## Background
Small waterworks, farms and bottling plants draw filtered fresh water that still carries microbes. They need a flanged ultraviolet (UV) water sterilizer with its own control cabinet, piped into the main line. It runs day and night in an unheated plant room where cold pipes drip. A small stainless fabrication shop will build 300 a year.

## Goals
- Give 18 m³/h a UV dose of at least 40 mJ/cm² through the lamps' year of service, in water that passes 95% of UV per centimetre.
- Let one person change a lamp without draining the unit or opening the cabinet.
- Empty through a hose in 15 minutes, with no tools.
- Show whether each lamp burns, the hours run and the supply voltage. Sound an alarm when a lamp fails.

## Constraints
- Working pressure 6 bar, proof pressure 7.5 bar.
- The pipework comes down from above and ends in two DN80 PN10 raised-face flanges to GB/T 9119, 700 mm apart and level. It carries its own weight and has shut-off valves, a vent and a relief valve.
- The drain hose has a G3/8 fitting.
- Room: 1,200 mm long with cables, 500 mm high. One end has 1.2 m free for service, the other 250 mm.
- Dry mass at most 30 kg, for two people to lift.
- Supply 220 V, 50 Hz, from an earthed socket; at most 350 W.
- If the valves are shut while the lamps burn, the water must stay below 70 °C.
- Cabinet to IP21.
- The shop makes no dies or moulds, and its mill cannot take a piece as long as the chamber.

---

### What 18 m³/h asks of the light
The flow is 5 l/s. Dose is light intensity times exposure, so lamps and chamber are sized together.

I take low-pressure lamps of 87 W, each rated at about 28 W of UV, 842 mm long. Their arcs cover the 700 mm between the ports. In a tube of 124 mm bore with three 23 mm sleeves, the water fills 10,830 mm². It takes 10,830 × 700 / 5,000,000 = 1.5 s from port to port.

Light crosses about 43 mm of water on average before it meets the wall. Over the 782 mm of arc there are 8.5 litres, so intensity is 84 W × 0.043 m / 0.0085 m³, about 425 W/m². That gives 64 mJ/cm² with new lamps and no losses. If water, quartz and ageing take a third, about 43 remains.

Two lamps start at about 43 and have nothing to lose. Four draw 348 W, and the ballasts' losses take that past the 350 W limit. Three it is.

A 168 mm tube would hold the water longer. With end plates thickened to match, it adds about 5 kg and takes the unit past 30 kg. I stay with 130 x 3 stock tube.

### Lying down, on top of its cabinet
A vertical chamber of this length does not fit under 500 mm. A horizontal one takes both pipe drops directly, and its upward ports let air out. The cabinet could stand at one end, but its 620 mm would make the unit over 1,600 long. Under the chamber it costs no length. The shell's axis lies 250 mm above the floor and the flange faces at 440.

The shell rests in two 3 mm saddles, each bolted by two M6 bolts to an end bracket of the cabinet. The brackets carry the chamber past the thin box to the floor.

### Holding 7.5 bar
All wetted metal is 304. Plain hoop stress in the shell is 0.75 × 124 / (2 × 3) = 15.5 MPa. The ports are worse: beside one, about 4,750 mm² of pressure area hangs on 115 mm² of wall, which gives 31 MPa.

The end plates are 10 mm thick. A plate supported at its rim sees 1.24 × 0.75 × (62/10)² = 36 MPa. On the line through two lamp holes only 57 of 117 mm is metal, so I count on 73 MPa. I allow 140.

Each plate has a 1.5 mm spigot that centres it in the tube. Its collar butts on the tube's end and sets the length at 900.

### Glass that is never pushed
A sleeve closed at one end would save three seals. But 7.5 bar on its 23 mm diameter pushes it out with 312 N, and its free end needs a support. An open sleeve that passes through both end plates has no end thrust. I use 970 mm quartz tubes with a seal at each end.

At each end a nipple has a conical seat. A nut presses a PTFE washer against an O-ring, which is squeezed by the cone onto the glass. Tightening by feel would risk a leak or broken quartz, so the nut's shoulder stops on the nipple's face. The room left for the 2.65 mm cord is 2.12 mm across: 20% squeeze. The sleeve clears the nipple by 0.4 mm a side and has 4 mm free at each end.

A long tube is hard to aim at a hole 900 mm away. Two guides inside, beside the ports, have 40 mm funnels that lead to 25 mm holes. They leave about 6,300 mm² open to the water, more than the 5,400 of a port, and are open at the bottom for draining.

### A lamp change that leaves the seal alone
All lamps come out at the cable end. A cable gland, the hood, screws into the open nut and pushes the lamp's socket home against a spring at the far end. The spring is compressed by 20 mm at 0.4 N/mm, so it presses with 8 N.

The water seal's nut is drawn to 20 Nm and the hood to only 3. Two flats, 36 mm apart, hold the nut while the hood is undone.

### Draining
A bought ball valve with a 7 mm bore hangs from a boss under the left port, outside the cabinet's end. A taper thread lets it seal with its lever to the front. The lowest head is 79 mm, which gives 1.24 m/s. With a flow factor of 0.6, 38 mm² passes 0.029 l/s, and 11 litres take about 6 minutes.

### Electrics under a dripping pipe
The box and lid are 1.2 mm sheet, closed at the ends by the brackets. The lid laps over the back wall, the louvres open downward and the floor has two weep holes. The front panel is drawn onto a 4 mm sponge gasket. Clinch nuts stop it at 2.8 mm.

Each lamp has its own ballast, whose relay feeds a green light while the arc burns and otherwise the buzzer. A voltmeter, an hour counter and a latching button complete the panel. The plug holds a 30 mA residual-current breaker, in case water reaches a lamp.

With the valves shut, 261 W warms the water and steel by about 17 K an hour. A thermostat on the shell cuts the ballasts at 60 °C.

### Making 300 a year without dies
- **Shell:** sawn tube. Its ports are cut with an 83 mm hole saw in a drill jig, since the tube is too long for the mill.
- **Necks:** sawn tube with a milled saddle end.
- **End plates and guides:** laser-cut blanks. The plates' spigot and holes are milled in one set-up so that both ends match; the guides are drilled and countersunk.
- **Nipples and drain boss:** turned from bar, with thread reliefs.
- **Nuts and washers:** turned, the nuts from 6061-T6 and then anodised, the washers from PTFE.
- **Springs:** coiled from stainless wire.
- **Saddles and panel:** laser-cut and left flat.
- **Lid and brackets:** laser-cut and bent, with holes clear of the bends.
- **Box:** turret-punched, which also forms the louvres, then bent.

Flanges, quartz, lamps, sockets, O-rings, valve, glands, ballasts, rail gear and panel devices are bought.

### Order of assembly
1. Weld nipples into the end plates and flanges onto the necks.
2. Polish the shell's bore. Weld on necks and bosses, and dress the roots through the open ends.
3. Line up guides and end plates on three mandrels and weld them.
4. Weld the box, lid and brackets together and bolt on the saddles. Weld the chamber into the saddles, lift it off to pickle and polish, and bolt it back.
5. Screw on the valve and fit the gear in the box.
6. Slide in the sleeves, fit rings, washers, springs and nuts, and test with water.
7. Fit lamps and hoods, then wire and close the panel.

### Check against the brief
- **Dose:** to be tested. About 43 mJ/cm² against 40 is a thin margin, and the flow will not be even. The dose of the fastest stream must be worked out before release; if it is under 40, the lamps or the chamber must change.
- **Lamp change:** met; neither the water seal nor the cabinet is opened.
- **Draining:** about 6 minutes before hose losses, with the vent open. Fifteen minutes needs 0.012 l/s, which takes 14 of the 79 mm of head and leaves 65 for the hose. Whether that is enough isn't shown until the hose's bore, length and fall are known.
- **Indication and alarm:** met. The buzzer also sounds while the lamps preheat.
- **Pressure:** 73 MPa of the 140 allowed at the worst section worked out. Not yet shown for the 3 mm wall at the end welds, which the bulging plates bend; that stress must be calculated too. The quartz sees 0.75 × 23 / 3 = 6 MPa in compression. Every unit is water-tested.
- **Flanges and hose thread:** met; DN80 PN10, 700 apart and level, and G3/8.
- **Room:** met; 1,020 long, about 1,090 with the cable loops, and 440 high. A sleeve needs less than its own 970 mm at the service end. At the other end the longest piece to come out is a 101 mm spring.
- **Mass:** met, about 27 kg: shell 8, flanges 6.7, cabinet sheet and saddles 5, the rest 7 to 8.
- **Supply:** met; the lamps take 3 × 87 = 261 W, and with ballasts and panel it is about 290 W of the 350 allowed.
- **Water below 70 °C:** to be tested; the thermostat reads one spot on the shell. If water elsewhere reaches 70 °C, it must sit higher or open sooner.
- **IP21:** to be tested.
- **Shop limits:** met, but the hole saw must be bought.

Some weak spots stay open. Aluminium nuts sit on stainless in a damp room and rely on their anodising; they need an insulating thread paste or another metal. They have no weep hole, because it would let UV out and drips in, so a leaking ring is hidden at first. A shielded weep path or a leak sensor has to be added. The breaker is behind the screwed panel. One floor bolt lies under the cable glands and is awkward to reach. The necks have no pilot, so a jig must place them.

design.py (build123d, millimetres) builds the pieces and their assembly, and ends with product, the parts list, where each made piece names the folder of its shop programs. Its other words: bodies: what moves as one, the first standing still; joins: how the copies of a body hold; joints: a tree, each at 0 in the pose drawn; holds_by: the pair that keeps a setting, or hand, or load; stops: copies that meet at the end of a range; cables: drawn only; order: each copy with the way it comes from, and how far; show: about six seconds of the product at work; carries: the load of its use; yearly: how many are made in a year; spec: the ratings, loads, sizes and flows of such a product. Part 1 of 2:

FILE: design.py
"""Three-lamp flanged UV water sterilizer: 18 m3/h, 0.6 MPa, 220 V."""
from math import cos, radians, sin, sqrt, tan

from build123d import *


# Chamber
AXIS_Z = 250
SHELL_D, SHELL_L = 130, 900
SHELL_WALL, NECK_WALL, PLATE_T = 3, 3, 10
SHELL_BORE = SHELL_D - 2 * SHELL_WALL
PLATE_D, PLATE_STEP = SHELL_BORE - 0.3, 1.5  # a short spigot centres each end plate and backs its butt weld
TUBE_L = SHELL_L - 2 * (PLATE_T - PLATE_STEP)
PORT_X, FACE_H = 350, 190  # ports from the middle, flange faces above the axis
NECK_D = 88.9  # DN80 pipe
NECK_SETBACK, FILLET_WELD = 5, 3  # the neck ends below the flange's face, for the inner weld
NECK_H = FACE_H - NECK_SETBACK
PORT_D = 83  # flush with the neck's bore
FLANGE_D, RAISED_D, FLANGE_BORE, BOLT_CIRCLE, BOLT_HOLE, BOLTS = 200, 132, 90.5, 160, 18, 8  # GB/T 9119 DN80 PN10
FLANGE_T, RAISED_H, FLANGE_EDGE = 20, 2, 1
GUIDE_X, GUIDE_RING, GUIDE_ARM = 290, 48, 10  # a guide beside each port leads the sleeves across the chamber
GUIDE_HOLE, GUIDE_FUNNEL = 25, 40
DRAIN_X = -385
DRAIN_HOLE, DRAIN_BORE = 14, 7
BOSS_D, BOSS_L, BOSS_SPIGOT = 18, 17, DRAIN_HOLE - 0.8
PIPE_D, PIPE_PITCH, PIPE_L, PIPE_GAUGE, PIPE_TAPER = 16.66, 1.337, 10, 6.4, 1 / 16  # ISO 7-1 R3/8 taper thread, drawn plain at its gauge diameter
BOSS_RELIEF_D, RELIEF_W, EDGE = 14.5, 3, 0.5
BOSS_END = BOSS_L + RELIEF_W + PIPE_L
THERMOSTAT_X, THERMOSTAT_D, THERMOSTAT_L, WELD_BOSS_D, WELD_BOSS_L = -328, 18, 16, 14, 9  # on the back of the shell

# Sleeve glands, measured outward from the end plate's face
LAMPS, LAMP_R = 3, 40
NIPPLE_D, NIPPLE_L, PITCH, THREAD_EDGE = 32, 29, 1.5, 1  # M32 x 1.5
NIPPLE_THREAD_L, NIPPLE_RELIEF_D = 13, 29.6
SPIGOT_D, PLATE_HOLE, FUNNEL_D, FUNNEL_L = 30, 30.1, 28, 2.5  # the funnel takes the sleeve's tip in from the chamber
NIPPLE_BORE, BACK_BORE, LAND_L, LEAD_L = 23.8, 25, 3, 1.5  # close on the sleeve only behind the O-ring
CONE_D, CONE_ANGLE = 28.8, 30  # O-ring seat, for 20% of squeeze
CONE_L = (CONE_D - NIPPLE_BORE) / 2 / tan(radians(CONE_ANGLE))
LAND_AT = NIPPLE_L - CONE_L - LAND_L
RING_BORE, RING_CORD = 22.4, 2.65  # ISO 3601
WASHER_D, WASHER_BORE, WASHER_L, WASHER_EDGE = 28.4, 23.4, 11, 1  # a cup over the sleeve's end
WASHER_LIP, SEAT_D = 1, 20.5  # its lip keeps the quartz off the nut and clears it by 4; lamp and spring pass through
NUT_D, NUT_L, SKIRT_D, SKIRT_L, NUT_EDGE = 39, 29, 36, 8, 1.5
NUT_SHOULDER, NUT_RELIEF_D = 12, 32.5  # the shoulder stops on the nipple's face
POCKET_END, SEAT_END = NUT_SHOULDER + WASHER_L, 26  # floors for the washer and, in the blind nut, the spring
NUT_AF, FLATS_L = 36, 9  # the open nut is drawn to 20 Nm, and held by these flats while its hood (3 Nm) is undone
HOOD_THREAD, HOOD_AF, HOOD_CAP_AF, HOOD_L, HOOD_STUB = 22, 27, 24, 28, 6  # cable gland M22 x 1.5; the lamp passes through its thread
GLAND_THREAD, GLAND_AF, GLAND_L, GLAND_STUB = 16, 19, 25, 8  # cable gland M16 x 1.5
NUT_AT = NIPPLE_L - NUT_SHOULDER
SLEEVE_D, SLEEVE_BORE, SLEEVE_L = 23, 20, 970
LAMP_D, LAMP_L, BASE_D, BASE_L, SOCKET_L = 15, 842, 18.5, 30, 60  # the leads gather inside the socket's boot
PIN_D, PIN_L, PIN_GRID = 2.3, 7, (6.3, 7.9)  # four-pin base
SOCKET_AT = NUT_AT + NUT_L - HOOD_STUB - SOCKET_L
SPRING_D, SPRING_WIRE, SPRING_COILS = 17.5, 1.4, 20
SPRING_L = SHELL_L + SOCKET_AT + NUT_AT + SEAT_END - LAMP_L
SPRING_FREE = SPRING_L + 20
RING_AT = NIPPLE_L - (CONE_D - SLEEVE_D) / 2 / (1 + 1 / tan(radians(45 - CONE_ANGLE / 2)))  # midway between cone and washer

# Cabinet
CABINET_L, BOX_DEPTH, BOX_H, BOX_Z = 620, 150, 135, 74.5  # BOX_Z: height of its middle
SHEET_T, BRACKET_T, SADDLE_T = 1.2, 2, 3  # also the inside bend radii
BOX_L = CABINET_L - 2 * BRACKET_T
LIP = 20
BACK_Y, BACK_TOP = BOX_DEPTH / 2 - 2 * SHEET_T, BOX_H / 2 - 3  # the back wall's inner face and upper edge
BRACKET_H, FOOT_W, CORNER_R = 165, 25, 2
FOOT_HOLE, FOOT_HOLE_X, FOOT_HOLE_Y = 7, 14, 55
SADDLE_FOOT, SADDLE_TIP_Y = BOX_Z + BOX_H / 2, 45
SADDLE_BOLTS, M6_HOLE = [(y, 153.5) for y in (-55, 55)], 6.6
PANEL_SCREWS = [(x, z) for z in (10 - BOX_H / 2, BOX_H / 2 - 10) for x in (-285, -95, 95, 285)]
M4_HOLE, PANEL_HOLE, STUD_D, STUD_L, SCREW_L, BOLT_L = 4.5, 5.5, 4, 8, 6, 12
CLINCH_HOLE, CLINCH_L = 7.1, 4  # the clinch nuts stand through the gasket, and stop the panel at 30% of squeeze
GASKET_W, GASKET_T = 15, 4  # the groove above it is open at both ends, and drains there
PANEL_Y = SHEET_T - CLINCH_L - BOX_DEPTH / 2  # the panel's back
GLANDS, GLAND_HOLE = [(-10, 100), (-50, 100), (-50, 73)], 16.3
GROMMET_AT, GROMMET_HOLE = (30, 120), 8  # for the chamber's earth lead
CABLE_D, LEAD_D = 9.5, 7
TIES, TIE_D = [((516, -25, 115), 30), ((424, -32, 87), 6)], 2.5  # place and slope of each tie on the lamp cables
BUNDLE_R = CABLE_D / sqrt(3)
WIRE_D, EARTH_WIRE_D = 2.4, 3  # 0.75 and 1.5 mm2

# Panel devices, from the middle of the panel
DEVICE_Z, LEGEND_Z = 10.5, -25.5
METER_X, BUTTON_X, LIGHT_XS, BUZZER_X, COUNTER_X = -223, -145, (-95, -50, -5), 40, 100
METER, METER_BARREL, METER_STUD_X, M3_HOLE = (72, 42, 6), 34, 28, 3.4
DIAL, DIAL_Z, NEEDLE_Z, NEEDLE_L, SWEEP = (62, 31), 2.5, -16, 29, 90
GLASS, GLASS_Z = (64, 33), 4.2
BUTTON_D, LIGHT_D, DEVICE_PLAY, DEVICE_L = 22, 16, 0.3, 40  # IEC 60947-5-1 panel holes
BEZEL_H, BUTTON_TRAVEL = 11, 3
COUNTER, COUNTER_BODY, LCD = (48, 24, 3), (44.7, 21.9), (36, 10)  # DIN 43700 cut-out 45 x 22.2
STICKER, STICKER_AT, LEGEND, FILM_T = (106, 77), (218, 5), (24, 11), 0.2

# Gear on the back wall, from its middle
BALLAST, BALLAST_STUD_X, EAR_T = (160, 40, 30), 88, 1
BALLASTS = [(110, 27), (13, -22), (207, -22)]  # staggered, so that air passes round each
RAIL_X, RAIL_L, RAIL_STUD_X, RAIL_W, RAIL_H = -165, 150, 65, 35, 7.5  # EN 60715 top hat rail
BREAKER, BLOCK, END_STOP, LIVE_X = (18, 80, 44), (28, 66, 36), (8, 44, 24), -170
BREAKER_X, NEUTRAL_X = LIVE_X - (BLOCK[0] + BREAKER[0]) / 2, LIVE_X + BLOCK[0]
END_STOP_XS = (BREAKER_X - (BREAKER[0] + END_STOP[0]) / 2, NEUTRAL_X + (BLOCK[0] + END_STOP[0]) / 2)
TERMINAL, PLUG = (7, 7, 4), (75, 45, 30)
LAMP_WAYS = [(72, y) for y in (-13.5, -4.5, 4.5, 13.5)]  # two for each filament
BALLAST_WAYS = [(-72, 7), (-72, -7), (-50, 11), (-50, 0), (-50, -11)]  # live, neutral; relay: common, running, failed
BLOCK_WAYS = [(x, y) for x in (-7, 7) for y in (22, 0, -22)]
BREAKER_WAYS = [(0, -32), (0, 32)]
CORD_AT, LEAD_AT = BACK_GLANDS = (-275, -30), (-235, -34)  # for the mains cord and the thermostat's lead
EARTH_XS, EARTH_Z = (-252, -272, -294), 20  # earth studs for cord, panel and chamber
PANEL_EARTH_AT, CHAMBER_EARTH_AT = (-280, -20), (GROMMET_AT[0], 172)  # on the panel and the left saddle
GEAR_STUDS = [(x + s * BALLAST_STUD_X, z) for x, z in BALLASTS for s in (-1, 1)] + [(RAIL_X + s * RAIL_STUD_X, 0) for s in (-1, 1)]
LUG_T, LUG_L, LOCK_T, M6_LOCK_T, WELD_FOOT_T = 0.8, 16, 0.5, 0.7, 0.8
LOUVRE_L, LOUVRE_W, LOUVRE_H = 70, 10, 6  # they open downward and shed the drip from the lid
OUTLETS = [(x, z) for x in (-40, 255) for z in (8, 22, 36)]
INLETS = [(x, -49) for x in range(-155, 246, 80)]
WEEP_HOLE, WEEP_XS = 4, (-280, 280)  # in the floor

# Drain valve, from the middle of its ball
VALVE_TOP, VALVE_END, VALVE_SOCKET, VALVE_AF, BALL_D, STEM_D = 25, 30, 12, 21, 12, 6
LEVER_Y, LEVER_T, LEVER_L, LEVER_W, CRANK, STOP_R = 19, 2, 96, 11, 10, 7
GRIP_L, GRIP_W, GRIP_TIGHT = 77, 19, 0.08
VALVE_GAP = 4  # to the boss's shoulder, when spanner-tight on the taper with the stem to the front
VALVE_AT = (DRAIN_X, 0, AXIS_Z - SHELL_D / 2 - BOSS_L - VALVE_GAP - VALVE_TOP)

UP = (Align.CENTER, Align.CENTER, Align.MIN)
DOWN = (Align.CENTER, Align.CENTER, Align.MAX)


def turned(outline):
    """Revolves an outline of (diameter, z) about z."""
    with BuildPart() as part:
        with BuildSketch(Plane.XZ):
            Polygon(*[(d / 2, z) for d, z in outline], align=None)
        revolve(axis=Axis.Z)
    return part.part


def ring(outside, bore, length):
    return turned([(bore, 0), (outside, 0), (outside, length), (bore, length)])


def hexagon(across_flats, start, end):
    with BuildPart() as part:
        with BuildSketch(Plane.XY.offset(start)):
            RegularPolygon(across_flats / 2, 6, major_radius=False)
        extrude(amount=end - start)
    return part.part


# ---- Made pieces ----

def make_shell():
    with BuildPart() as part:
        with BuildSketch(Plane.YZ):
            Circle(SHELL_D / 2)
            Circle(SHELL_BORE / 2, mode=Mode.SUBTRACT)
        extrude(amount=TUBE_L / 2, both=True)
        with Locations((-PORT_X, 0), (PORT_X, 0)):
            Cylinder(PORT_D / 2, SHELL_D, align=UP, mode=Mode.SUBTRACT)
        with Locations((DRAIN_X, 0)):
            Cylinder(DRAIN_HOLE / 2, SHELL_D, align=DOWN, mode=Mode.SUBTRACT)
    return part.part


def make_neck():
    """Its origin lies on the shell's axis."""
    with BuildPart() as part:
        add(ring(NECK_D, NECK_D - 2 * NECK_WALL, NECK_H))
        Cylinder(SHELL_D / 2, SHELL_D, rotation=(0, 90, 0), mode=Mode.SUBTRACT)
    return part.part


def make_end_plate():
    """Its collar butts on the tube's end, which sets the chamber's length."""
    with BuildPart() as part:
        add(turned([(0, 0), (PLATE_D, 0), (PLATE_D, PLATE_STEP), (SHELL_D, PLATE_STEP), (SHELL_D, PLATE_T), (0, PLATE_T)]))
        with PolarLocations(LAMP_R, LAMPS):
            Hole(PLATE_HOLE / 2)
    return part.part


def guide_outline(hole):
    with BuildSketch() as outline:
        with PolarLocations(0, LAMPS):
            Rectangle(LAMP_R, GUIDE_ARM, align=(Align.MIN, Align.CENTER))
        with PolarLocations(LAMP_R, LAMPS):
            Circle(GUIDE_RING / 2)
            Circle(hole / 2, mode=Mode.SUBTRACT)
        Circle(PLATE_D / 2, mode=Mode.INTERSECT)
    return outline.face()


def make_sleeve_guide():
    """Three funnels on three arms; they face the cable end, and clear the fitted sleeves by 1."""
    with BuildPart() as part:
        extrude(guide_outline(GUIDE_HOLE), PLATE_T, (0, 0, 1))
        with Locations((0, 0, PLATE_T)), PolarLocations(LAMP_R, LAMPS):
            CounterSinkHole(GUIDE_HOLE / 2, GUIDE_FUNNEL / 2, counter_sink_angle=90)
    return part.part


def make_nipple():
    thread = NIPPLE_L - NIPPLE_THREAD_L
    return turned([(BACK_BORE, FUNNEL_L - PLATE_T), (FUNNEL_D, -PLATE_T), (SPIGOT_D, -PLATE_T), (SPIGOT_D, 0), (NIPPLE_D, 0),
                   (NIPPLE_D, thread - RELIEF_W), (NIPPLE_RELIEF_D, thread - RELIEF_W), (NIPPLE_RELIEF_D, thread), (NIPPLE_D, thread),
                   (NIPPLE_D, NIPPLE_L - THREAD_EDGE), (NIPPLE_D - 2 * THREAD_EDGE, NIPPLE_L),
                   (CONE_D, NIPPLE_L), (NIPPLE_BORE, NIPPLE_L - CONE_L), (NIPPLE_BORE, LAND_AT), (BACK_BORE, LAND_AT - LEAD_L)])


def make_drain_boss():
    return turned([(DRAIN_BORE, -SHELL_WALL), (BOSS_SPIGOT, -SHELL_WALL), (BOSS_SPIGOT, 0), (BOSS_D, 0), (BOSS_D, BOSS_L),
                   (BOSS_RELIEF_D, BOSS_L), (BOSS_RELIEF_D, BOSS_L + RELIEF_W), (PIPE_D, BOSS_L + RELIEF_W),
                   (PIPE_D, BOSS_END - THREAD_EDGE), (PIPE_D - 2 * THREAD_EDGE, BOSS_END), (DRAIN_BORE, BOSS_END)])


def make_thrust_washer():
    """z = 0 bears on the O-ring; the chamfer leads it into the nut."""
    lip = WASHER_L - WASHER_LIP
    return turned([(WASHER_BORE, 0), (WASHER_D, 0), (WASHER_D, WASHER_L - WASHER_EDGE), (WASHER_D - 2 * WASHER_EDGE, WASHER_L),
                   (SEAT_D, WASHER_L), (SEAT_D, lip), (WASHER_BORE, lip)])


def gland_nut(hole_d, hole_end):
    # The wide band is knurled; it is drawn plain
    step, relief = (NUT_D - SKIRT_D) / 2, NUT_SHOULDER - RELIEF_W
    with BuildPart() as part:
        add(turned([(0, 0), (SKIRT_D - 2 * EDGE, 0), (SKIRT_D, EDGE), (SKIRT_D, SKIRT_L), (NUT_D, SKIRT_L + step),
                    (NUT_D, NUT_L - NUT_EDGE), (NUT_D - 2 * NUT_EDGE, NUT_L), (0, NUT_L)]))
        for d, depth in (NIPPLE_D, NUT_SHOULDER), (CONE_D, POCKET_END), (hole_d, hole_end):
            Cylinder(d / 2, depth, align=UP, mode=Mode.SUBTRACT)
        with Locations((0, 0, relief)):
            Cylinder(NUT_RELIEF_D / 2, RELIEF_W, align=UP, mode=Mode.SUBTRACT)
    return part.part


def make_blind_nut():
    return gland_nut(SEAT_D, SEAT_END)


def make_open_nut():
    with BuildPart() as part:
        add(gland_nut(HOOD_THREAD, NUT_L))
        with Locations((0, 0, NUT_L)), PolarLocations(NUT_AF / 2, 2):
            Box(NUT_D, NUT_D, FLATS_L, align=(Align.MIN, Align.CENTER, Align.MAX), mode=Mode.SUBTRACT)
    return part.part


def make_lamp_spring():
    return ring(SPRING_D, SPRING_D - 2 * SPRING_WIRE, SPRING_L)


def make_saddle():
    """Drawn flat; y is the height above the floor."""
    half, tip = BOX_DEPTH / 2, AXIS_Z - sqrt(SHELL_D ** 2 / 4 - SADDLE_TIP_Y ** 2)
    with BuildPart() as part:
        with BuildSketch() as plate:
            Polygon((-half, SADDLE_FOOT), (half, SADDLE_FOOT), (half, BRACKET_H), (SADDLE_TIP_Y, tip),
                    (-SADDLE_TIP_Y, tip), (-half, BRACKET_H), align=None)
            fillet(plate.vertices().sort_by(Axis.Y)[:4], CORNER_R)
            with Locations((0, AXIS_Z)):
                Circle(SHELL_D / 2, mode=Mode.SUBTRACT)
            with Locations(SADDLE_BOLTS):
                Circle(M6_HOLE / 2, mode=Mode.SUBTRACT)
        extrude(amount=SADDLE_T)
    return part.part


def bracket(cable_hole, places):
    """The wall's outer face is x = 0; the foot points to +x."""
    t = BRACKET_T
    with BuildPart() as part:
        with BuildSketch(Plane.XZ) as section:
            Polygon((-t, 0), (FOOT_W, 0), (FOOT_W, t), (0, t), (0, BRACKET_H), (-t, BRACKET_H), align=None)
            fillet(section.vertices().sort_by_distance((0, t, 0))[0], t)
            fillet(section.vertices().sort_by_distance((-t, 0, 0))[0], 2 * t)
        extrude(amount=BOX_DEPTH / 2, both=True)
        fillet(part.edges().filter_by(Axis.Z).group_by(Axis.X)[-1] + part.edges().filter_by(Axis.X).group_by(Axis.Z)[-1], CORNER_R)
        with Locations((FOOT_HOLE_X, -FOOT_HOLE_Y), (FOOT_HOLE_X, FOOT_HOLE_Y)):
            Hole(FOOT_HOLE / 2)
        with BuildSketch(Plane.YZ):
            with Locations(SADDLE_BOLTS):
                Circle(M6_HOLE / 2)
            with Locations(places):
                Circle(cable_hole / 2)
        extrude(amount=-t, mode=Mode.SUBTRACT)
    return part.part


def make_left_bracket():
    return bracket(GROMMET_HOLE, [(-GROMMET_AT[0], GROMMET_AT[1])])


def make_right_bracket():
    return bracket(GLAND_HOLE, GLANDS)


def channel(depth, openings):
    """Sheet folded round a rectangle, less openings of (y, z, depth, height), with holes for the clinch nuts."""
    with BuildPart() as part:
        with BuildSketch(Plane.YZ):
            RectangleRounded(depth, BOX_H, 2 * SHEET_T)
            RectangleRounded(depth - 2 * SHEET_T, BOX_H - 2 * SHEET_T, SHEET_T, mode=Mode.SUBTRACT)
            for y, z, *size in openings:
                with Locations((y, z)):
                    Rectangle(*size, align=Align.MIN, mode=Mode.SUBTRACT)
        extrude(amount=BOX_L / 2, both=True)
        with BuildSketch(Plane.XZ):
            with Locations(PANEL_SCREWS):
                Circle(CLINCH_HOLE / 2)
        extrude(amount=depth, mode=Mode.SUBTRACT)
    return part.part


def make_lid():
    """Its front lip takes the panel; its back lip laps over the back wall."""
    return channel(BOX_DEPTH, [(-BOX_DEPTH, -LIP - BOX_H / 2, 2 * BOX_DEPTH, BOX_H)])


def make_box():
    """Back wall, floor and the lower lip for the panel."""
    depth = BOX_DEPTH - SHEET_T
    openings = [(-depth, LIP - BOX_H / 2, depth, BOX_H), (0, BACK_TOP, depth, BOX_H)]
    with BuildPart() as part:
        with Locations((0, -SHEET_T / 2)):
            add(channel(depth, openings))
        with BuildSketch(Plane.XZ):
            with Locations(GEAR_STUDS):
                Circle(STUD_D / 2)
            with Locations(*BACK_GLANDS):
                Circle(GLAND_HOLE / 2)
        extrude(amount=-BOX_DEPTH, mode=Mode.SUBTRACT)
        with Locations([(x, 0) for x in WEEP_XS]):
            Hole(WEEP_HOLE / 2)
        for y, mode in (BACK_Y + SHEET_T, Mode.ADD), (BACK_Y, Mode.SUBTRACT):
            with Locations([(x, y, z) for x, z in OUTLETS + INLETS]):
                Wedge(LOUVRE_L, LOUVRE_H, LOUVRE_W, LOUVRE_H, 0, LOUVRE_L - LOUVRE_H, 0, align=(Align.CENTER, Align.MIN, Align.CENTER), mode=mode)
    return part.part


def make_panel():
    holes = [(METER_X, METER_BARREL + DEVICE_PLAY), (METER_X - METER_STUD_X, M3_HOLE), (METER_X + METER_STUD_X, M3_HOLE),
             (BUTTON_X, BUTTON_D + DEVICE_PLAY), *[(x, LIGHT_D + DEVICE_PLAY) for x in (*LIGHT_XS, BUZZER_X)]]
    with BuildPart() as part:
        with BuildSketch():
            RectangleRounded(CABINET_L, BOX_H, CORNER_R)
            with Locations(PANEL_SCREWS):
                Circle(PANEL_HOLE / 2, mode=Mode.SUBTRACT)
            for x, d in holes:
                with Locations((x, DEVICE_Z)):
                    Circle(d / 2, mode=Mode.SUBTRACT)
            with Locations((COUNTER_X, DEVICE_Z)):
                Rectangle(*[side + DEVICE_PLAY for side in COUNTER_BODY], mode=Mode.SUBTRACT)
        extrude(amount=SHEET_T)
    return part.part


# ---- Bought parts: flanges, seals, lamps and glands ----

def make_flange():
    # A slip-on flange; its two fillet welds to the neck are drawn with it
    rim, end, leg = FLANGE_T - RAISED_H, FLANGE_T - NECK_SETBACK, FILLET_WELD
    with BuildPart() as part:
        add(turned([(FLANGE_BORE, 0), (NECK_D, 0), (NECK_D, -leg), (FLANGE_BORE + 2 * leg, 0), (FLANGE_D, 0), (FLANGE_D, rim),
                    (RAISED_D + 2 * RAISED_H, rim), (RAISED_D, FLANGE_T), (FLANGE_BORE, FLANGE_T),
                    (FLANGE_BORE, end + leg), (NECK_D - 2 * leg, end), (FLANGE_BORE, end)]))
        chamfer(part.edges().filter_by(GeomType.CIRCLE).group_by(SortBy.RADIUS)[-1], FLANGE_EDGE)
        with PolarLocations(BOLT_CIRCLE / 2, BOLTS, 180 / BOLTS):
            Hole(BOLT_HOLE / 2)
    return part.part


def make_gasket():
    """Drawn at its free thickness; it bears on both lips and on the brackets' edges."""
    height = BOX_H - 4 * SHEET_T
    with BuildPart() as part:
        with BuildSketch():
            Rectangle(CABINET_L, height)
            Rectangle(CABINET_L - 2 * GASKET_W, height - 2 * GASKET_W, mode=Mode.SUBTRACT)
            with Locations(PANEL_SCREWS):
                Circle(CLINCH_HOLE / 2, mode=Mode.SUBTRACT)
        extrude(amount=GASKET_T)
    return part.part


def make_o_ring():
    with BuildPart() as part:
        Torus((RING_BORE + RING_CORD) / 2, RING_CORD / 2)
    return part.part

def make_lamp():
    with BuildPart() as part:
        add(turned([(0, 0), (0, -LAMP_L), (BASE_D, -LAMP_L), (BASE_D, BASE_L - LAMP_L), (LAMP_D, BASE_L - LAMP_L),
                    (LAMP_D, -BASE_L), (BASE_D, -BASE_L), (BASE_D, 0)]))
        with GridLocations(*PIN_GRID, 2, 2):
            Cylinder(PIN_D / 2, PIN_L, align=UP)
    return part.part


def make_socket():
    with BuildPart() as part:
        Cylinder(BASE_D / 2, SOCKET_L, align=UP)
        with GridLocations(*PIN_GRID, 2, 2):
            Cylinder(PIN_D / 2, PIN_L + 1, align=UP, mode=Mode.SUBTRACT)
    return part.part


def make_gland(thread, body_af, cap_af, length, stub):
    with BuildPart() as part:
        add(turned([(CABLE_D, -stub), (thread, -stub), (thread, length - 8), (cap_af, length - 8),
                    (cap_af, length - 5), (CABLE_D + 4, length), (CABLE_D, length)]))
        add([hexagon(body_af, 0, 3.5), hexagon(cap_af, 5.5, length - 8)])
        Hole(CABLE_D / 2)
    return part.part


def make_thermostat():
    """Its brass base bears on the boss; its lead is moulded into the cap."""
    with BuildPart() as part:
        add([hexagon(THERMOSTAT_D - 2, 0, 4), turned([(0, 4), (THERMOSTAT_D, 4), (THERMOSTAT_D, THERMOSTAT_L), (0, THERMOSTAT_L)])])
        Cylinder(2, SCREW_L, align=DOWN)
    return part.part


def make_grommet():
    rim, t = GROMMET_HOLE + 3, BRACKET_T
    return turned([(EARTH_WIRE_D, 1.5), (rim, 1.5), (rim, 0), (GROMMET_HOLE, 0), (GROMMET_HOLE, -t), (rim, -t), (rim, -t - 1.5), (EARTH_WIRE_D, -t - 1.5)])


# ---- Bought parts: drain valve, its stem along z and its inlet toward +y ----

def make_valve_body():
    with BuildPart() as part:
        add(hexagon(VALVE_AF, -VALVE_TOP, 11).rotate(Axis.X, 90))
        Cylinder(PIPE_D / 2, VALVE_END, rotation=(90, 0, 0), align=UP)
        Cylinder(STOP_R + 2, LEVER_Y, align=UP)
        with Locations((STOP_R, 0, LEVER_Y)):
            Cylinder(1.25, LEVER_T + 1, align=UP)
        Cylinder(DRAIN_BORE / 2, 2 * VALVE_END, rotation=(90, 0, 0), mode=Mode.SUBTRACT)
        with Locations((0, VALVE_TOP)):
            Cylinder(PIPE_D / 2, 2 * VALVE_SOCKET, rotation=(90, 0, 0), mode=Mode.SUBTRACT)
        Sphere(BALL_D / 2, mode=Mode.SUBTRACT)
        Cylinder(STEM_D / 2, LEVER_Y, align=UP, mode=Mode.SUBTRACT)
    return part.part


def make_valve_lever():
    """Ball, stem, lever and nut; the slot ends the quarter turn."""
    y, t = LEVER_Y, LEVER_T
    with BuildPart() as part:
        with BuildSketch(Plane.XZ):
            Polygon((0, y), (0, y + t), (-10, y + t), (-16, y + t + CRANK), (2 - LEVER_L, y + t + CRANK), (2 - LEVER_L, y + CRANK),
                    (-17, y + CRANK), (-11, y), align=None)
        extrude(amount=LEVER_W / 2, both=True)
        with BuildSketch(Plane.XY.offset(y)):
            Circle(STOP_R + 3)
            SlotArc(Edge.make_circle(STOP_R, start_angle=-90, end_angle=0), 2.5, mode=Mode.SUBTRACT)
        extrude(amount=t)
        Sphere(BALL_D / 2)
        Cylinder(STEM_D / 2, y + t + 7, align=UP)
        add(hexagon(9, y + t, y + t + 5))
        Cylinder(DRAIN_BORE / 2, BALL_D, rotation=(0, 90, 0), mode=Mode.SUBTRACT)
    return part.part


def make_valve_grip():
    with BuildPart() as part:
        with BuildSketch(Plane.XY.offset(LEVER_Y + CRANK - 1)) as outline:
            with Locations((-LEVER_L, 0)):
                Rectangle(GRIP_L, GRIP_W, align=(Align.MIN, Align.CENTER))
            fillet(outline.vertices().group_by(Axis.X)[0], 8)
        extrude(amount=LEVER_T + 2)
        fillet(part.edges().filter_by(Plane.XY), 1)
        with Locations((2 - LEVER_L, 0, LEVER_Y + CRANK + LEVER_T / 2)):
            Box(GRIP_L, LEVER_W, LEVER_T - GRIP_TIGHT, align=(Align.MIN, Align.CENTER, Align.CENTER), mode=Mode.SUBTRACT)
    return part.part


# ---- Bought parts: panel devices, z = 0 on the panel's face ----

def device_body(d):
    """A barrel with two terminals."""
    with BuildPart() as part:
        Cylinder(d / 2, DEVICE_L, align=DOWN)
        with Locations((-4, 0, -DEVICE_L), (4, 0, -DEVICE_L)):
            Box(4, 5, 5, align=DOWN)
    return part.part


def make_meter():
    with BuildPart() as part:
        Box(*METER, align=UP)
        chamfer(part.edges().group_by(Axis.Z)[-1], 1)
        add(device_body(METER_BARREL))
        with GridLocations(2 * METER_STUD_X, 0, 2, 1):
            Cylinder(1.5, 8, align=DOWN)
        with Locations((0, DIAL_Z, 1)):
            Box(*DIAL, METER[2], align=UP, mode=Mode.SUBTRACT)
        with Locations((0, DIAL_Z, GLASS_Z)):
            Box(*GLASS, 1, align=UP, mode=Mode.SUBTRACT)
        with Locations((0, NEEDLE_Z + 2, 2)):
            Box(16, 9, 2, align=UP, mode=Mode.SUBTRACT)
    return part.part


def make_meter_dial():
    with BuildPart() as part:
        with Locations((0, DIAL_Z, 1)):
            Box(*DIAL, 1, align=UP)
        with BuildSketch(Plane.XY.offset(2)):
            with Locations((0, NEEDLE_Z)):
                for ticks, length in (31, 2.5), (7, 5):
                    with PolarLocations(NEEDLE_L - 4, ticks, 90 - SWEEP / 2, SWEEP, endpoint=True):
                        Rectangle(length, 0.5, align=(Align.MIN, Align.CENTER))
        extrude(amount=-0.3, mode=Mode.SUBTRACT)
    return part.part


def make_meter_needle():
    with BuildPart() as part:
        with Locations((0, 0, 2)):
            Cylinder(1.5, 2, align=UP)
        with Locations((0, 0, 3)):
            Box(NEEDLE_L - 1, 0.6, 0.5, rotation=(0, 0, 90 + SWEEP / 2), align=(Align.MIN, Align.CENTER, Align.CENTER))
    return part.part


def make_button_body():
    with BuildPart() as part:
        add(turned([(0, 0), (28, 0), (28, BEZEL_H - 1.5), (26, BEZEL_H), (23.4, BEZEL_H), (23.4, 2), (0, 2)]))
        add(device_body(BUTTON_D))
    return part.part


def make_lens(d, height):
    with BuildPart() as part:
        Cylinder(d / 2, height, align=UP)
        fillet(part.edges().sort_by(Axis.Z)[-1], 1.5)
    return part.part


def make_light():
    with BuildPart() as part:
        add([make_lens(19.5, 4), make_lens(16.5, 9), device_body(LIGHT_D)])
    return part.part


def make_buzzer():
    with BuildPart() as part:
        add([make_lens(21.5, 5), device_body(LIGHT_D)])
        with Locations((0, 0, 5)), PolarLocations(4.5, 6):
            Hole(0.8, 2)
    return part.part


def make_counter():
    with BuildPart() as part:
        Box(*COUNTER, align=UP)
        chamfer(part.edges().group_by(Axis.Z)[-1], 0.8)
        Box(*COUNTER_BODY, DEVICE_L, align=DOWN)
        add(device_body(LIGHT_D))
        with Locations((0, -1, 1)):
            Box(*LCD, COUNTER[2], align=UP, mode=Mode.SUBTRACT)
    return part.part


def make_counter_clip():
    with BuildPart() as part:
        Box(COUNTER_BODY[0] + 8, COUNTER_BODY[1] + 8, 10, align=UP)
        Box(*COUNTER_BODY, 10, align=UP, mode=Mode.SUBTRACT)
    return part.part


def make_slab(size, thickness):
    with BuildPart() as part:
        Box(*size, thickness, align=UP)
    return part.part


# ---- Bought parts: gear, z = 0 on the back wall ----

def make_ballast():
    with BuildPart() as part:
        Box(*BALLAST, align=UP)
        fillet(part.edges().filter_by(Axis.X).group_by(Axis.Z)[-1], 2)
        Box(2 * BALLAST_STUD_X + 14, BALLAST[1], EAR_T, align=UP)
        with GridLocations(2 * BALLAST_STUD_X, 0, 2, 1):
            Hole(M4_HOLE / 2)
        with Locations([(x, y, BALLAST[2]) for x, y in BALLAST_WAYS + LAMP_WAYS]):
            Box(*TERMINAL, align=UP)
    return part.part


def make_rail():
    with BuildPart() as part:
        Box(RAIL_L, 27, RAIL_H, align=UP)
        with Locations((0, 0, RAIL_H)):
            Box(RAIL_L, RAIL_W, 1, align=DOWN)
        with Locations((0, 0, 1)):
            Box(RAIL_L, 25, RAIL_H, align=UP, mode=Mode.SUBTRACT)
        with GridLocations(2 * RAIL_STUD_X, 0, 2, 1):
            Hole(M4_HOLE / 2)
    return part.part


def rail_device(size, ways):
    """A case whose foot hooks behind both lips of the rail; z = 0 on the rail's face."""
    with BuildPart() as part:
        Box(*size, align=UP)
        Box(size[0], size[1], 4, align=DOWN)
        Box(size[0], RAIL_W, 1, align=DOWN, mode=Mode.SUBTRACT)
        Box(size[0], RAIL_W - 1.2, 4, align=DOWN, mode=Mode.SUBTRACT)
        for x, y in ways:
            with Locations((x, y, size[2])):
                Box(*TERMINAL, align=UP)
    return part.part


def make_breaker():
    with BuildPart() as part:
        add(rail_device(BREAKER, BREAKER_WAYS))
        with Locations((0, 0, BREAKER[2])):
            Box(BREAKER[0], 45, 20, align=UP)
        with Locations((0, 6, BREAKER[2] + 20)):
            Box(12, 7, 8, align=UP)
    return part.part


def make_lug():
    with BuildPart() as part:
        Cylinder(4, LUG_T, align=UP)
        Box(LUG_L, 4, LUG_T, align=(Align.MIN, Align.CENTER, Align.MIN))
        with Locations((LUG_L - 3.5, 0, 0)):
            Box(7, 4, 4, align=UP)
        Hole(2.15)
    return part.part


def make_plug():
    """With its test and reset buttons."""
    with BuildPart() as part:
        Box(*PLUG, align=UP)
        fillet(part.edges().filter_by(Axis.Z), 8)
        with Locations((-18, -9, PLUG[2]), (-18, 9, PLUG[2])):
            Cylinder(5, 1.5, align=UP)
        with Locations((PLUG[0] / 2, -8, 10), (PLUG[0] / 2, 8, 10), (PLUG[0] / 2, 0, 20)):
            Box(18, 1.5, 6, align=(Align.MIN, Align.CENTER, Align.CENTER))
    return part.part


# ---- Bought parts: fasteners ----

def make_nut(d, across_flats, height):
    with BuildPart() as part:
        add(hexagon(across_flats, 0, height))
        Hole(d / 2)
    return part.part


def make_bolt():
    with BuildPart() as part:
        add(hexagon(10, 0, 4))
        Cylinder(3, BOLT_L, align=DOWN)
    return part.part


def make_screw():
    with BuildPart() as part:
        add(turned([(0, -SCREW_L), (4, -SCREW_L), (4, 0), (8, 0), (8, 1.4), (7, 2.4), (4.9, 3.1), (0, 3.1)]))
        with Locations((0, 0, 3.1)), PolarLocations(0, 2, 0, 180):
            Box(4.2, 1, 2, align=DOWN, mode=Mode.SUBTRACT)
    return part.part


def make_stud(foot_d):
    return turned([(0, 0), (foot_d, 0), (foot_d, WELD_FOOT_T), (STUD_D, WELD_FOOT_T), (STUD_D, STUD_L), (0, STUD_L)])


def make_weld_boss():
    # Its foot is drawn as welded, fused to the tube's curve
    with BuildPart() as part:
        Cylinder(WELD_BOSS_D / 2, 2 * WELD_BOSS_L, align=DOWN)
        Hole(2, SCREW_L + 1)
        with Locations((0, 0, -WELD_BOSS_L - SHELL_D / 2)):
            Cylinder(SHELL_D / 2, 2 * WELD_BOSS_D, rotation=(90, 0, 0), mode=Mode.SUBTRACT)
    return part.part


# ---- Places ----

def facing(origin, z_dir, x_dir=(0, 0, 1)):
    return Plane(origin, x_dir, z_dir).location


def on_lamps(side, out):
    """The three lamp axes at one end, so far out from the end plate's face."""
    end = facing((side * (SHELL_L / 2 + out), 0, AXIS_Z), (side, 0, 0))
    return [end * Pos(LAMP_R * cos(a), side * LAMP_R * sin(a)) for a in (radians(360 * k / LAMPS) for k in range(LAMPS))]


def on_panel(x, z, out=0):
    return facing((x, PANEL_Y - SHEET_T - out, BOX_Z + z), (0, -1, 0), (1, 0, 0))


def behind_panel(x, z):
    return facing((x, PANEL_Y, BOX_Z + z), (0, 1, 0), (1, 0, 0))


def on_back(x, z, out=0):
    return facing((x, BACK_Y - out, BOX_Z + z), (0, -1, 0), (1, 0, 0))


def on_bracket(side, y, z, out=0, way=1):
    return facing((side * (CABINET_L / 2 + out), y, z), (side * way, 0, 0), (0, 1, 0))


SIDES = (-1, 1)
LEFT, RIGHT, FRONT, BACK, ABOVE, BELOW = (-1, 0, 0), (1, 0, 0), (0, -1, 0), (0, 1, 0), (0, 0, 1), (0, 0, -1)
VALVE = facing(VALVE_AT, (0, -1, 0), (1, 0, 0))
METER_AT, BUTTON_AT, BUZZER_AT, COUNTER_AT = (on_panel(x, DEVICE_Z) for x in (METER_X, BUTTON_X, BUZZER_X, COUNTER_X))
NEEDLE_AT = METER_AT * Pos(0, NEEDLE_Z)
BREAKER_AT, LIVE_AT, NEUTRAL_AT = (on_back(x, 0, RAIL_H) for x in (BREAKER_X, LIVE_X, NEUTRAL_X))
EARTHS = [*[on_back(x, EARTH_Z) * Rot(0, 0, turn) for x, turn in zip(EARTH_XS, (-90, -90, 90))],
          behind_panel(*PANEL_EARTH_AT) * Rot(0, 0, 90), on_bracket(-1, *CHAMBER_EARTH_AT, SADDLE_T) * Rot(0, 0, 90)]
LUGS = [at * Pos(0, 0, WELD_FOOT_T) for at in EARTHS]
PLUG_AT = Pos(-100, 230, 0)
THERMOSTAT_AT = facing((THERMOSTAT_X, SHELL_D / 2 + WELD_BOSS_L, AXIS_Z), BACK, BELOW)
TIES_AT = [facing(at, (-cos(radians(slope)), 0, -sin(radians(slope))), BACK) for at, slope in TIES]

if __name__ == "__main__":
    neck, flange, end_plate, nipple, saddle = make_neck(), make_flange(), make_end_plate(), make_nipple(), make_saddle()
    o_ring, washer, blind_nut, open_nut, spring = make_o_ring(), make_thrust_washer(), make_blind_nut(), make_open_nut(), make_lamp_spring()
    sleeve, guide, lamp, socket = ring(SLEEVE_D, SLEEVE_BORE, SLEEVE_L), make_sleeve_guide(), make_lamp(), make_socket()
    hood, gland = make_gland(HOOD_THREAD, HOOD_AF, HOOD_CAP_AF, HOOD_L, HOOD_STUB), make_gland(GLAND_THREAD, GLAND_AF, GLAND_AF, GLAND_L, GLAND_STUB)
    gland_lock, end_stop, earth_stud, m4_lock = make_nut(GLAND_THREAD, 22, 5), rail_device(END_STOP, []), make_stud(5.5), ring(8, 4.3, LOCK_T)
    light, device_nut, legend, ballast = make_light(), make_nut(LIGHT_D, 19, 5), make_slab(LEGEND, FILM_T), make_ballast()
    block, lug, stud, clinch_nut, screw = rail_device(BLOCK, BLOCK_WAYS), make_lug(), make_stud(STUD_D), ring(CLINCH_HOLE, 4, CLINCH_L), make_screw()
    bolt, m6_lock, m6_nut, m4_nut, m3_nut = make_bolt(), ring(11, 6.4, M6_LOCK_T), make_nut(6, 10, 5.2), make_nut(4, 7, 3.2), make_nut(3, 5.5, 2.4)
    assembly = Compound(children=[
        Pos(0, 0, BOX_Z) * make_box(),  # Box-1
        Pos(0, 0, BOX_Z) * make_lid(),  # Lid-1
        Pos(-CABINET_L / 2, 0) * Rot(0, 0, 180) * make_left_bracket(),  # Left bracket-1
        Pos(CABINET_L / 2, 0) * make_right_bracket(),  # Right bracket-1
        on_panel(0, 0, -SHEET_T) * make_panel(),  # Panel-1
        behind_panel(0, 0) * make_gasket(),  # Panel gasket-1
        Pos(0, 0, AXIS_Z) * make_shell(),  # Shell-1
        *[Pos(s * PORT_X, 0, AXIS_Z) * neck for s in SIDES],  # Neck
        *[Pos(s * PORT_X, 0, AXIS_Z + FACE_H - FLANGE_T) * flange for s in SIDES],  # Flange
        *[facing((s * (SHELL_L / 2 - PLATE_T), 0, AXIS_Z), (s, 0, 0)) * end_plate for s in SIDES],  # End plate
        *[at * nipple for s in SIDES for at in on_lamps(s, 0)],  # Nipple
        *[facing((s * GUIDE_X - PLATE_T / 2, 0, AXIS_Z), RIGHT) * guide for s in SIDES],  # Sleeve guide
        *[facing((s * CABINET_L / 2, 0, 0), (s, 0, 0), (0, s, 0)) * saddle for s in SIDES],  # Saddle
        Pos(DRAIN_X, 0, AXIS_Z - SHELL_D / 2) * Rot(180, 0, 0) * make_drain_boss(),  # Drain boss-1
        VALVE * make_valve_body(),  # Valve body-1
        VALVE * make_valve_lever(),  # Valve lever-1
        VALVE * make_valve_grip(),  # Valve grip-1
        *[at * sleeve for at in on_lamps(1, -(SHELL_L + SLEEVE_L) / 2)],  # Quartz sleeve
        *[at * o_ring for s in SIDES for at in on_lamps(s, RING_AT)],  # O-ring
        *[at * washer for s in SIDES for at in on_lamps(s, NIPPLE_L)],  # Thrust washer
        *[at * blind_nut for at in on_lamps(-1, NUT_AT)],  # Blind nut
        *[at * open_nut for at in on_lamps(1, NUT_AT)],  # Open nut
        *[at * spring for at in on_lamps(-1, NUT_AT + SEAT_END - SPRING_L)],  # Lamp spring
        *[at * lamp for at in on_lamps(1, SOCKET_AT)],  # UV lamp
        *[at * socket for at in on_lamps(1, SOCKET_AT)],  # Lamp socket
        *[at * hood for at in on_lamps(1, NUT_AT + NUT_L)],  # Hood gland
        *[on_bracket(s, y, z, SADDLE_T) * bolt for s in SIDES for y, z in SADDLE_BOLTS],  # Saddle bolt
        *[on_bracket(s, y, z, -BRACKET_T, -1) * m6_lock for s in SIDES for y, z in SADDLE_BOLTS],  # Saddle lock washer
        *[on_bracket(s, y, z, -BRACKET_T - M6_LOCK_T, -1) * m6_nut for s in SIDES for y, z in SADDLE_BOLTS],  # Saddle nut
        *[on_bracket(1, y, z) * gland for y, z in GLANDS],  # Cable gland
        *[on_back(x, z, -SHEET_T) * Rot(180, 0, 0) * gland for x, z in BACK_GLANDS],  # Cable gland
        *[on_bracket(1, y, z, -BRACKET_T, -1) * gland_lock for y, z in GLANDS],  # Gland lock nut
        *[on_back(x, z) * gland_lock for x, z in BACK_GLANDS],  # Gland lock nut
        THERMOSTAT_AT * make_weld_boss(),  # Thermostat boss-1
        THERMOSTAT_AT * make_thermostat(),  # Thermostat-1
        *[on_panel(x, z, -SHEET_T - CLINCH_L) * clinch_nut for x, z in PANEL_SCREWS],  # Clinch nut
        *[on_panel(x, z) * screw for x, z in PANEL_SCREWS],  # Panel screw
        *[on_back(x, z, -SHEET_T) * stud for x, z in GEAR_STUDS],  # Gear stud
        *[on_back(x, z, EAR_T) * m4_lock for x, z in GEAR_STUDS],  # Gear lock washer
        *[on_back(x, z, EAR_T + LOCK_T) * m4_nut for x, z in GEAR_STUDS],  # Gear nut
        *[on_back(x, z) * ballast for x, z in BALLASTS],  # Ballast
        on_back(RAIL_X, 0) * make_rail(),  # DIN rail-1
        BREAKER_AT * make_breaker(),  # Breaker-1
        *[at * block for at in (LIVE_AT, NEUTRAL_AT)],  # Terminal block
        *[on_back(x, 0, RAIL_H) * end_stop for x in END_STOP_XS],  # Rail end stop
        *[at * earth_stud for at in EARTHS],  # Earth stud
        *[at * lug for at in LUGS],  # Earth lug
        *[at * Pos(0, 0, LUG_T) * m4_lock for at in LUGS],  # Toothed lock washer
        *[at * Pos(0, 0, LUG_T + LOCK_T) * m4_nut for at in LUGS],  # Earth nut
        on_bracket(-1, *GROMMET_AT) * make_grommet(),  # Grommet-1
        METER_AT * make_meter(),  # Voltmeter-1
        METER_AT * make_meter_dial(),  # Voltmeter dial-1
        NEEDLE_AT * make_meter_needle(),  # Voltmeter needle-1
        METER_AT * Pos(0, DIAL_Z, GLASS_Z) * make_slab(GLASS, 1),  # Voltmeter glass-1

        *[behind_panel(METER_X + s * METER_STUD_X, DEVICE_Z) * m3_nut for s in SIDES],  # Meter nut
        BUTTON_AT * make_button_body(),  # Power switch-1
        BUTTON_AT * Pos(0, 0, 2 + BUTTON_TRAVEL) * make_lens(23, BEZEL_H - 2),  # Power button-1
        behind_panel(BUTTON_X, DEVICE_Z) * make_nut(BUTTON_D, 26, 5),  # Switch nut-1
        *[on_panel(x, DEVICE_Z) * light for x in LIGHT_XS],  # Indicator lamp
        BUZZER_AT * make_buzzer(),  # Buzzer-1
        *[behind_panel(x, DEVICE_Z) * device_nut for x in (*LIGHT_XS, BUZZER_X)],  # Device nut
        COUNTER_AT * make_counter(),  # Hour counter-1
        COUNTER_AT * Pos(0, -1, 1) * make_slab(LCD, 1),  # Counter display-1
        behind_panel(COUNTER_X, DEVICE_Z) * make_counter_clip(),  # Counter clip-1
        on_panel(*STICKER_AT) * make_slab(STICKER, FILM_T),  # Warning label-1
        *[on_panel(x, LEGEND_Z) * legend for x in (METER_X, BUTTON_X, *LIGHT_XS, BUZZER_X, COUNTER_X)],  # Legend label
        PLUG_AT * make_plug(),  # Mains plug-1
    ])


# ---- Wiring ----

def way(place, x, y, z, direction=(0, 0, 1)):
    """A point of a placed part, and the direction in which a wire leaves it."""
    at = (place * Pos(x, y, z)).position
    return at, (place * Pos(Vector(x, y, z) + direction)).position - at


def cable(d, colour, start, end, *between):
    points = [start, *between, (end[0], -Vector(end[1]))]
    return {"d": d, "finish": colour + " plastic", "through": [["frame", list(at), list(heading)] for at, heading in points]}


def terminals(place):
    return [way(place, x, 0, -DEVICE_L - 5, (0, 0, -1)) for x in (-4, 4)]


def wiring():
    live, neutral = ([way(at, x, y, BLOCK[2] + TERMINAL[2]) for x, y in BLOCK_WAYS] for at in (LIVE_AT, NEUTRAL_AT))
    breaker = [way(BREAKER_AT, x, y, BREAKER[2] + TERMINAL[2]) for x, y in BREAKER_WAYS]
    lugs = [way(at, LUG_L, 0, 2, (1, 0, 0)) for at in LUGS]
    switch, meter, counter, buzzer = map(terminals, (BUTTON_AT, METER_AT, COUNTER_AT, BUZZER_AT))
    lights = [terminals(on_panel(x, DEVICE_Z)) for x in LIGHT_XS]
    mains_in, mains_back, common, running, failed = (
        [way(on_back(*at), x, y, BALLAST[2] + TERMINAL[2]) for at in BALLASTS] for x, y in BALLAST_WAYS)
    sheath_end, grommet = way(on_back(*CORD_AT), 0, 0, 15), on_bracket(-1, *GROMMET_AT)
    # The cord is 2 m long; only its ends are drawn, simplified. Its earth core has the most slack.
    cables = [
        cable(CABLE_D, "black", (sheath_end[0], BACK), way(PLUG_AT, -PLUG[0] / 2, 0, 12, LEFT),
              way(on_back(*CORD_AT), 0, 0, -SHEET_T - GLAND_L - 5, BELOW), ((-220, 215, 8), (1, 0.4, 0))),
        cable(EARTH_WIRE_D, "brown", sheath_end, breaker[0]), cable(EARTH_WIRE_D, "blue", sheath_end, neutral[2], ((-200, 12, 28), RIGHT)),
        cable(EARTH_WIRE_D, "green-yellow", sheath_end, lugs[0], ((-265, 12, 75), ABOVE), ((EARTH_XS[0], 35, 62), (0, 1, -0.3))),
        cable(EARTH_WIRE_D, "green-yellow", lugs[2], lugs[4], way(grommet, 0, 0, -8), way(grommet, 0, 0, 3)),
    ]
    # Live reaches the ballasts through the thermostat, whose lead comes in from below.
    lead_end = way(on_back(*LEAD_AT), 0, 0, 15)
    cables += [
        cable(LEAD_D, "black", way(THERMOSTAT_AT, THERMOSTAT_D / 2, 0, THERMOSTAT_L - 6, RIGHT), (lead_end[0], BACK),
              ((THERMOSTAT_X, 92, 130), (0, 0.3, -1)), ((-255, 135, 12), RIGHT), way(on_back(*LEAD_AT), 0, 0, -SHEET_T - GLAND_L - 5)),
        cable(WIRE_D, "brown", lead_end, live[5], ((-195, 16, 36), RIGHT)),
        cable(WIRE_D, "black", lead_end, mains_in[1], ((-195, 14, 32), RIGHT), ((-100, 20, 40), RIGHT)),
        *[cable(WIRE_D, "black", mains_in[a], mains_in[b]) for a, b in ((1, 0), (0, 2))],
        *[cable(WIRE_D, "blue", neutral[3 + k], mains_back[k]) for k in range(LAMPS)]]
    # Each ballast's relay passes live to its green lamp while the arc burns, and else to the buzzer, also when the thermostat opens.
    cables += [cable(WIRE_D, "brown", live[4], common[1], ((-120, 14, 80), RIGHT))]
    cables += [cable(WIRE_D, colour, ways[a], ways[b]) for colour, ways in (("brown", common), ("red", failed)) for a, b in ((1, 0), (0, 2))]
    returns = [counter[1], buzzer[1], *[light[1] for light in reversed(lights)]]
    cables += [cable(WIRE_D, "blue", a, b) for a, b in zip(returns, returns[1:])]
    # Wires to the panel lie in one bight, so that the panel can be laid down in front.
    loom = [("green-yellow", lugs[1], lugs[3]), ("brown", breaker[1], switch[0]), ("brown", live[2], switch[1]),
            ("brown", live[0], meter[0]), ("blue", neutral[0], meter[1]), ("brown", live[1], counter[0]), ("blue", neutral[1], counter[1]),
            ("red", failed[0], buzzer[0]), *[("white", a, light[0]) for a, light in zip(running, lights)]]
    for k, (colour, start, end) in enumerate(loom):
        x, z = -165 if start[0].X > LIVE_X - BLOCK[0] / 2 else -245, 14 + 3 * k
        past_breaker = [((-222, 5, 100), (-1, 0, -1))] * (start is breaker[1])
        cables.append(cable(EARTH_WIRE_D if k == 0 else WIRE_D, colour, start, end, *past_breaker,
                            ((x, -2, z), LEFT), ((-285, -12, z), FRONT), ((-220, -22, z), RIGHT)))
    # Four-core lamp cables: each hangs in a loop from its socket through both ties to its gland, and is stripped inside.
    loops = [(1, ((589, 0, 215), BELOW)), (2, ((573, -35, 180), BELOW)), (0, ((573, 25, 175), BELOW))]
    for k, (hood, ballast_at, (gland_no, loop)) in enumerate(zip(on_lamps(1, NUT_AT + NUT_L), BALLASTS, loops), 1):
        gland = on_bracket(1, *GLANDS[gland_no])
        stripped = way(gland, 0, 0, -GLAND_STUB - 5, BELOW)
        tied = [way(at * Rot(0, 0, -360 * k / LAMPS), BUNDLE_R, 0, 0) for at in TIES_AT]
        cables.append(cable(CABLE_D, "black", way(hood, 0, 0, -HOOD_STUB), (stripped[0], RIGHT),
                            way(hood, 0, 0, HOOD_L), loop, *tied, way(gland, 0, 0, GLAND_L, BELOW)))
        cables += [cable(WIRE_D, "grey", stripped, way(on_back(*ballast_at), x, y, BALLAST[2] + TERMINAL[2])) for x, y in LAMP_WAYS]
    # The nylon ties are drawn as round loops
    for at in TIES_AT:
        start, *between = [way(at * Rot(0, 0, turn), BUNDLE_R + CABLE_D / 2, 0, 0, BACK) for turn in range(0, 360, 120)]
        cables.append(cable(TIE_D, "black", start, (start[0], -start[1]), *between))
    return cables


# ---- Product ----

def copies(name, count, first=1):
    return [f"{name}-{k}" for k in range(first, first + count)]


def put(names, direction, travel):
    return {"put": names.split(", ") if isinstance(names, str) else names, "from": direction, "travel": travel}


def thread(male, d, pitch, start, end):
    return {"male": male, "d": d, "pitch": pitch, "from": [0, 0, start], "to": [0, 0, end]}


def made(folder, finish="polished stainless steel", material="stainless steel 304", **more):
    return {"folder": folder, "material": material, "finish": finish, **more}


def bought(name, finish, material, grams, **more):
    return {"bought": name, "finish": finish, "material": material, "grams": grams, **more}


BRUSHED, STAINLESS = "brushed stainless steel", "stainless steel 304"
NUT_THREAD = thread(False, NIPPLE_D, PITCH, 0, NUT_SHOULDER - RELIEF_W)
EARTH_STACK = ("Earth lug", "Toothed lock washer", "Earth nut")
VALVE_UNIT = "ball valve Rp3/8 female to G3/8 male, PN16, bore 7, stainless with PTFE seats"
METER_UNIT = "panel voltmeter 0-300 V AC"
SWITCH_UNIT = "latching push-button switch 22 mm, 250 V 10 A"
COUNTER_UNIT = "LCD hour counter 220 V 1 W, DIN 48 x 24"

product = {
    "name": "Three-lamp UV water sterilizer",
    "yearly": 300,
    "pieces": {
        "Box": made("box", BRUSHED),
        "Lid": made("lid", BRUSHED),
        "Left bracket": made("left_bracket", BRUSHED),
        "Right bracket": made("right_bracket", BRUSHED),
        "Panel": made("panel", BRUSHED),
        "Shell": made("shell"),
        "Neck": made("neck"),
        "End plate": made("end_plate"),
        "Sleeve guide": made("sleeve_guide"),
        "Nipple": made("nipple", "stainless steel", threads=[thread(True, NIPPLE_D, PITCH, NIPPLE_L, NIPPLE_L - NIPPLE_THREAD_L)]),
        "Saddle": made("saddle"),
        "Drain boss": made("drain_boss", "stainless steel", threads=[thread(True, PIPE_D, PIPE_PITCH, BOSS_END, BOSS_END - PIPE_L)]),
        "Thrust washer": made("thrust_washer", "white plastic", "PTFE"),
        "Blind nut": made("blind_nut", "aluminium", "aluminium 6061-T6", threads=[NUT_THREAD]),
        "Open nut": made("open_nut", "aluminium", "aluminium 6061-T6", threads=[NUT_THREAD, thread(False, HOOD_THREAD, PITCH, NUT_L, POCKET_END)]),
        "Lamp spring": made("lamp_spring", "stainless steel"),
        "Flange": bought("slip-on plate flange GB/T 9119 DN80 PN10 RF", "polished stainless steel", STAINLESS, 3350),
        "Panel gasket": bought("self-adhesive closed-cell EPDM sponge strip 15 x 4, laid as a frame", "black rubber", "foam", 12),
        "Valve body": bought(VALVE_UNIT, "stainless steel", STAINLESS, 90, threads=[
            {"male": False, "d": PIPE_D, "pitch": PIPE_PITCH, "from": [0, VALVE_TOP, 0], "to": [0, VALVE_TOP - VALVE_SOCKET, 0]}]),  # a hose fitting takes the outlet
        "Valve lever": bought(VALVE_UNIT, "stainless steel", STAINLESS, 35),
        "Valve grip": bought(VALVE_UNIT, "#101c8c plastic", "PVC", 5),
        "Quartz sleeve": bought("fused quartz sleeve 23 x 20 x 970, open ends", "clear", "quartz glass", 217),
        "O-ring": {"bought": "ORING 22.4x2.65", "material": "silicone", "finish": "white rubber"},
        "UV lamp": bought("UV-C lamp 87 W 800 mA 254 nm, 15 x 842, four pins", "clear", "quartz glass", 110),  # drawn solid
        "Lamp socket": bought("four-pin ceramic lamp socket with boot, potted on its cable", "white plastic", "ceramic", 30),
        "Hood gland": bought("cable gland M22x1.5 for 7-12 mm", "black plastic", "PA6", 10, threads=[thread(True, HOOD_THREAD, PITCH, 0, -HOOD_STUB)]),
        "Cable gland": {"bought": "GLAND M16", "finish": "black plastic"},
        "Gland lock nut": bought("gland lock nut M16x1.5", "black plastic", "PA6", 1, threads=[thread(False, GLAND_THREAD, PITCH, 0, 5)]),
        "Saddle bolt": {"bought": "ISO4017 M6x12", "finish": "stainless steel"},
        "Saddle lock washer": bought("toothed lock washer DIN 6798 A 6.4", "stainless steel", STAINLESS, 0.3),
        "Saddle nut": {"bought": "ISO4032 M6", "finish": "stainless steel"},
        "Clinch nut": {"bought": "STANDOFF M4x4", "finish": "stainless steel"},  # of the hardened grade for stainless sheet, as are the studs
        "Panel screw": {"bought": "ISO7045 M4x6", "finish": "stainless steel"},
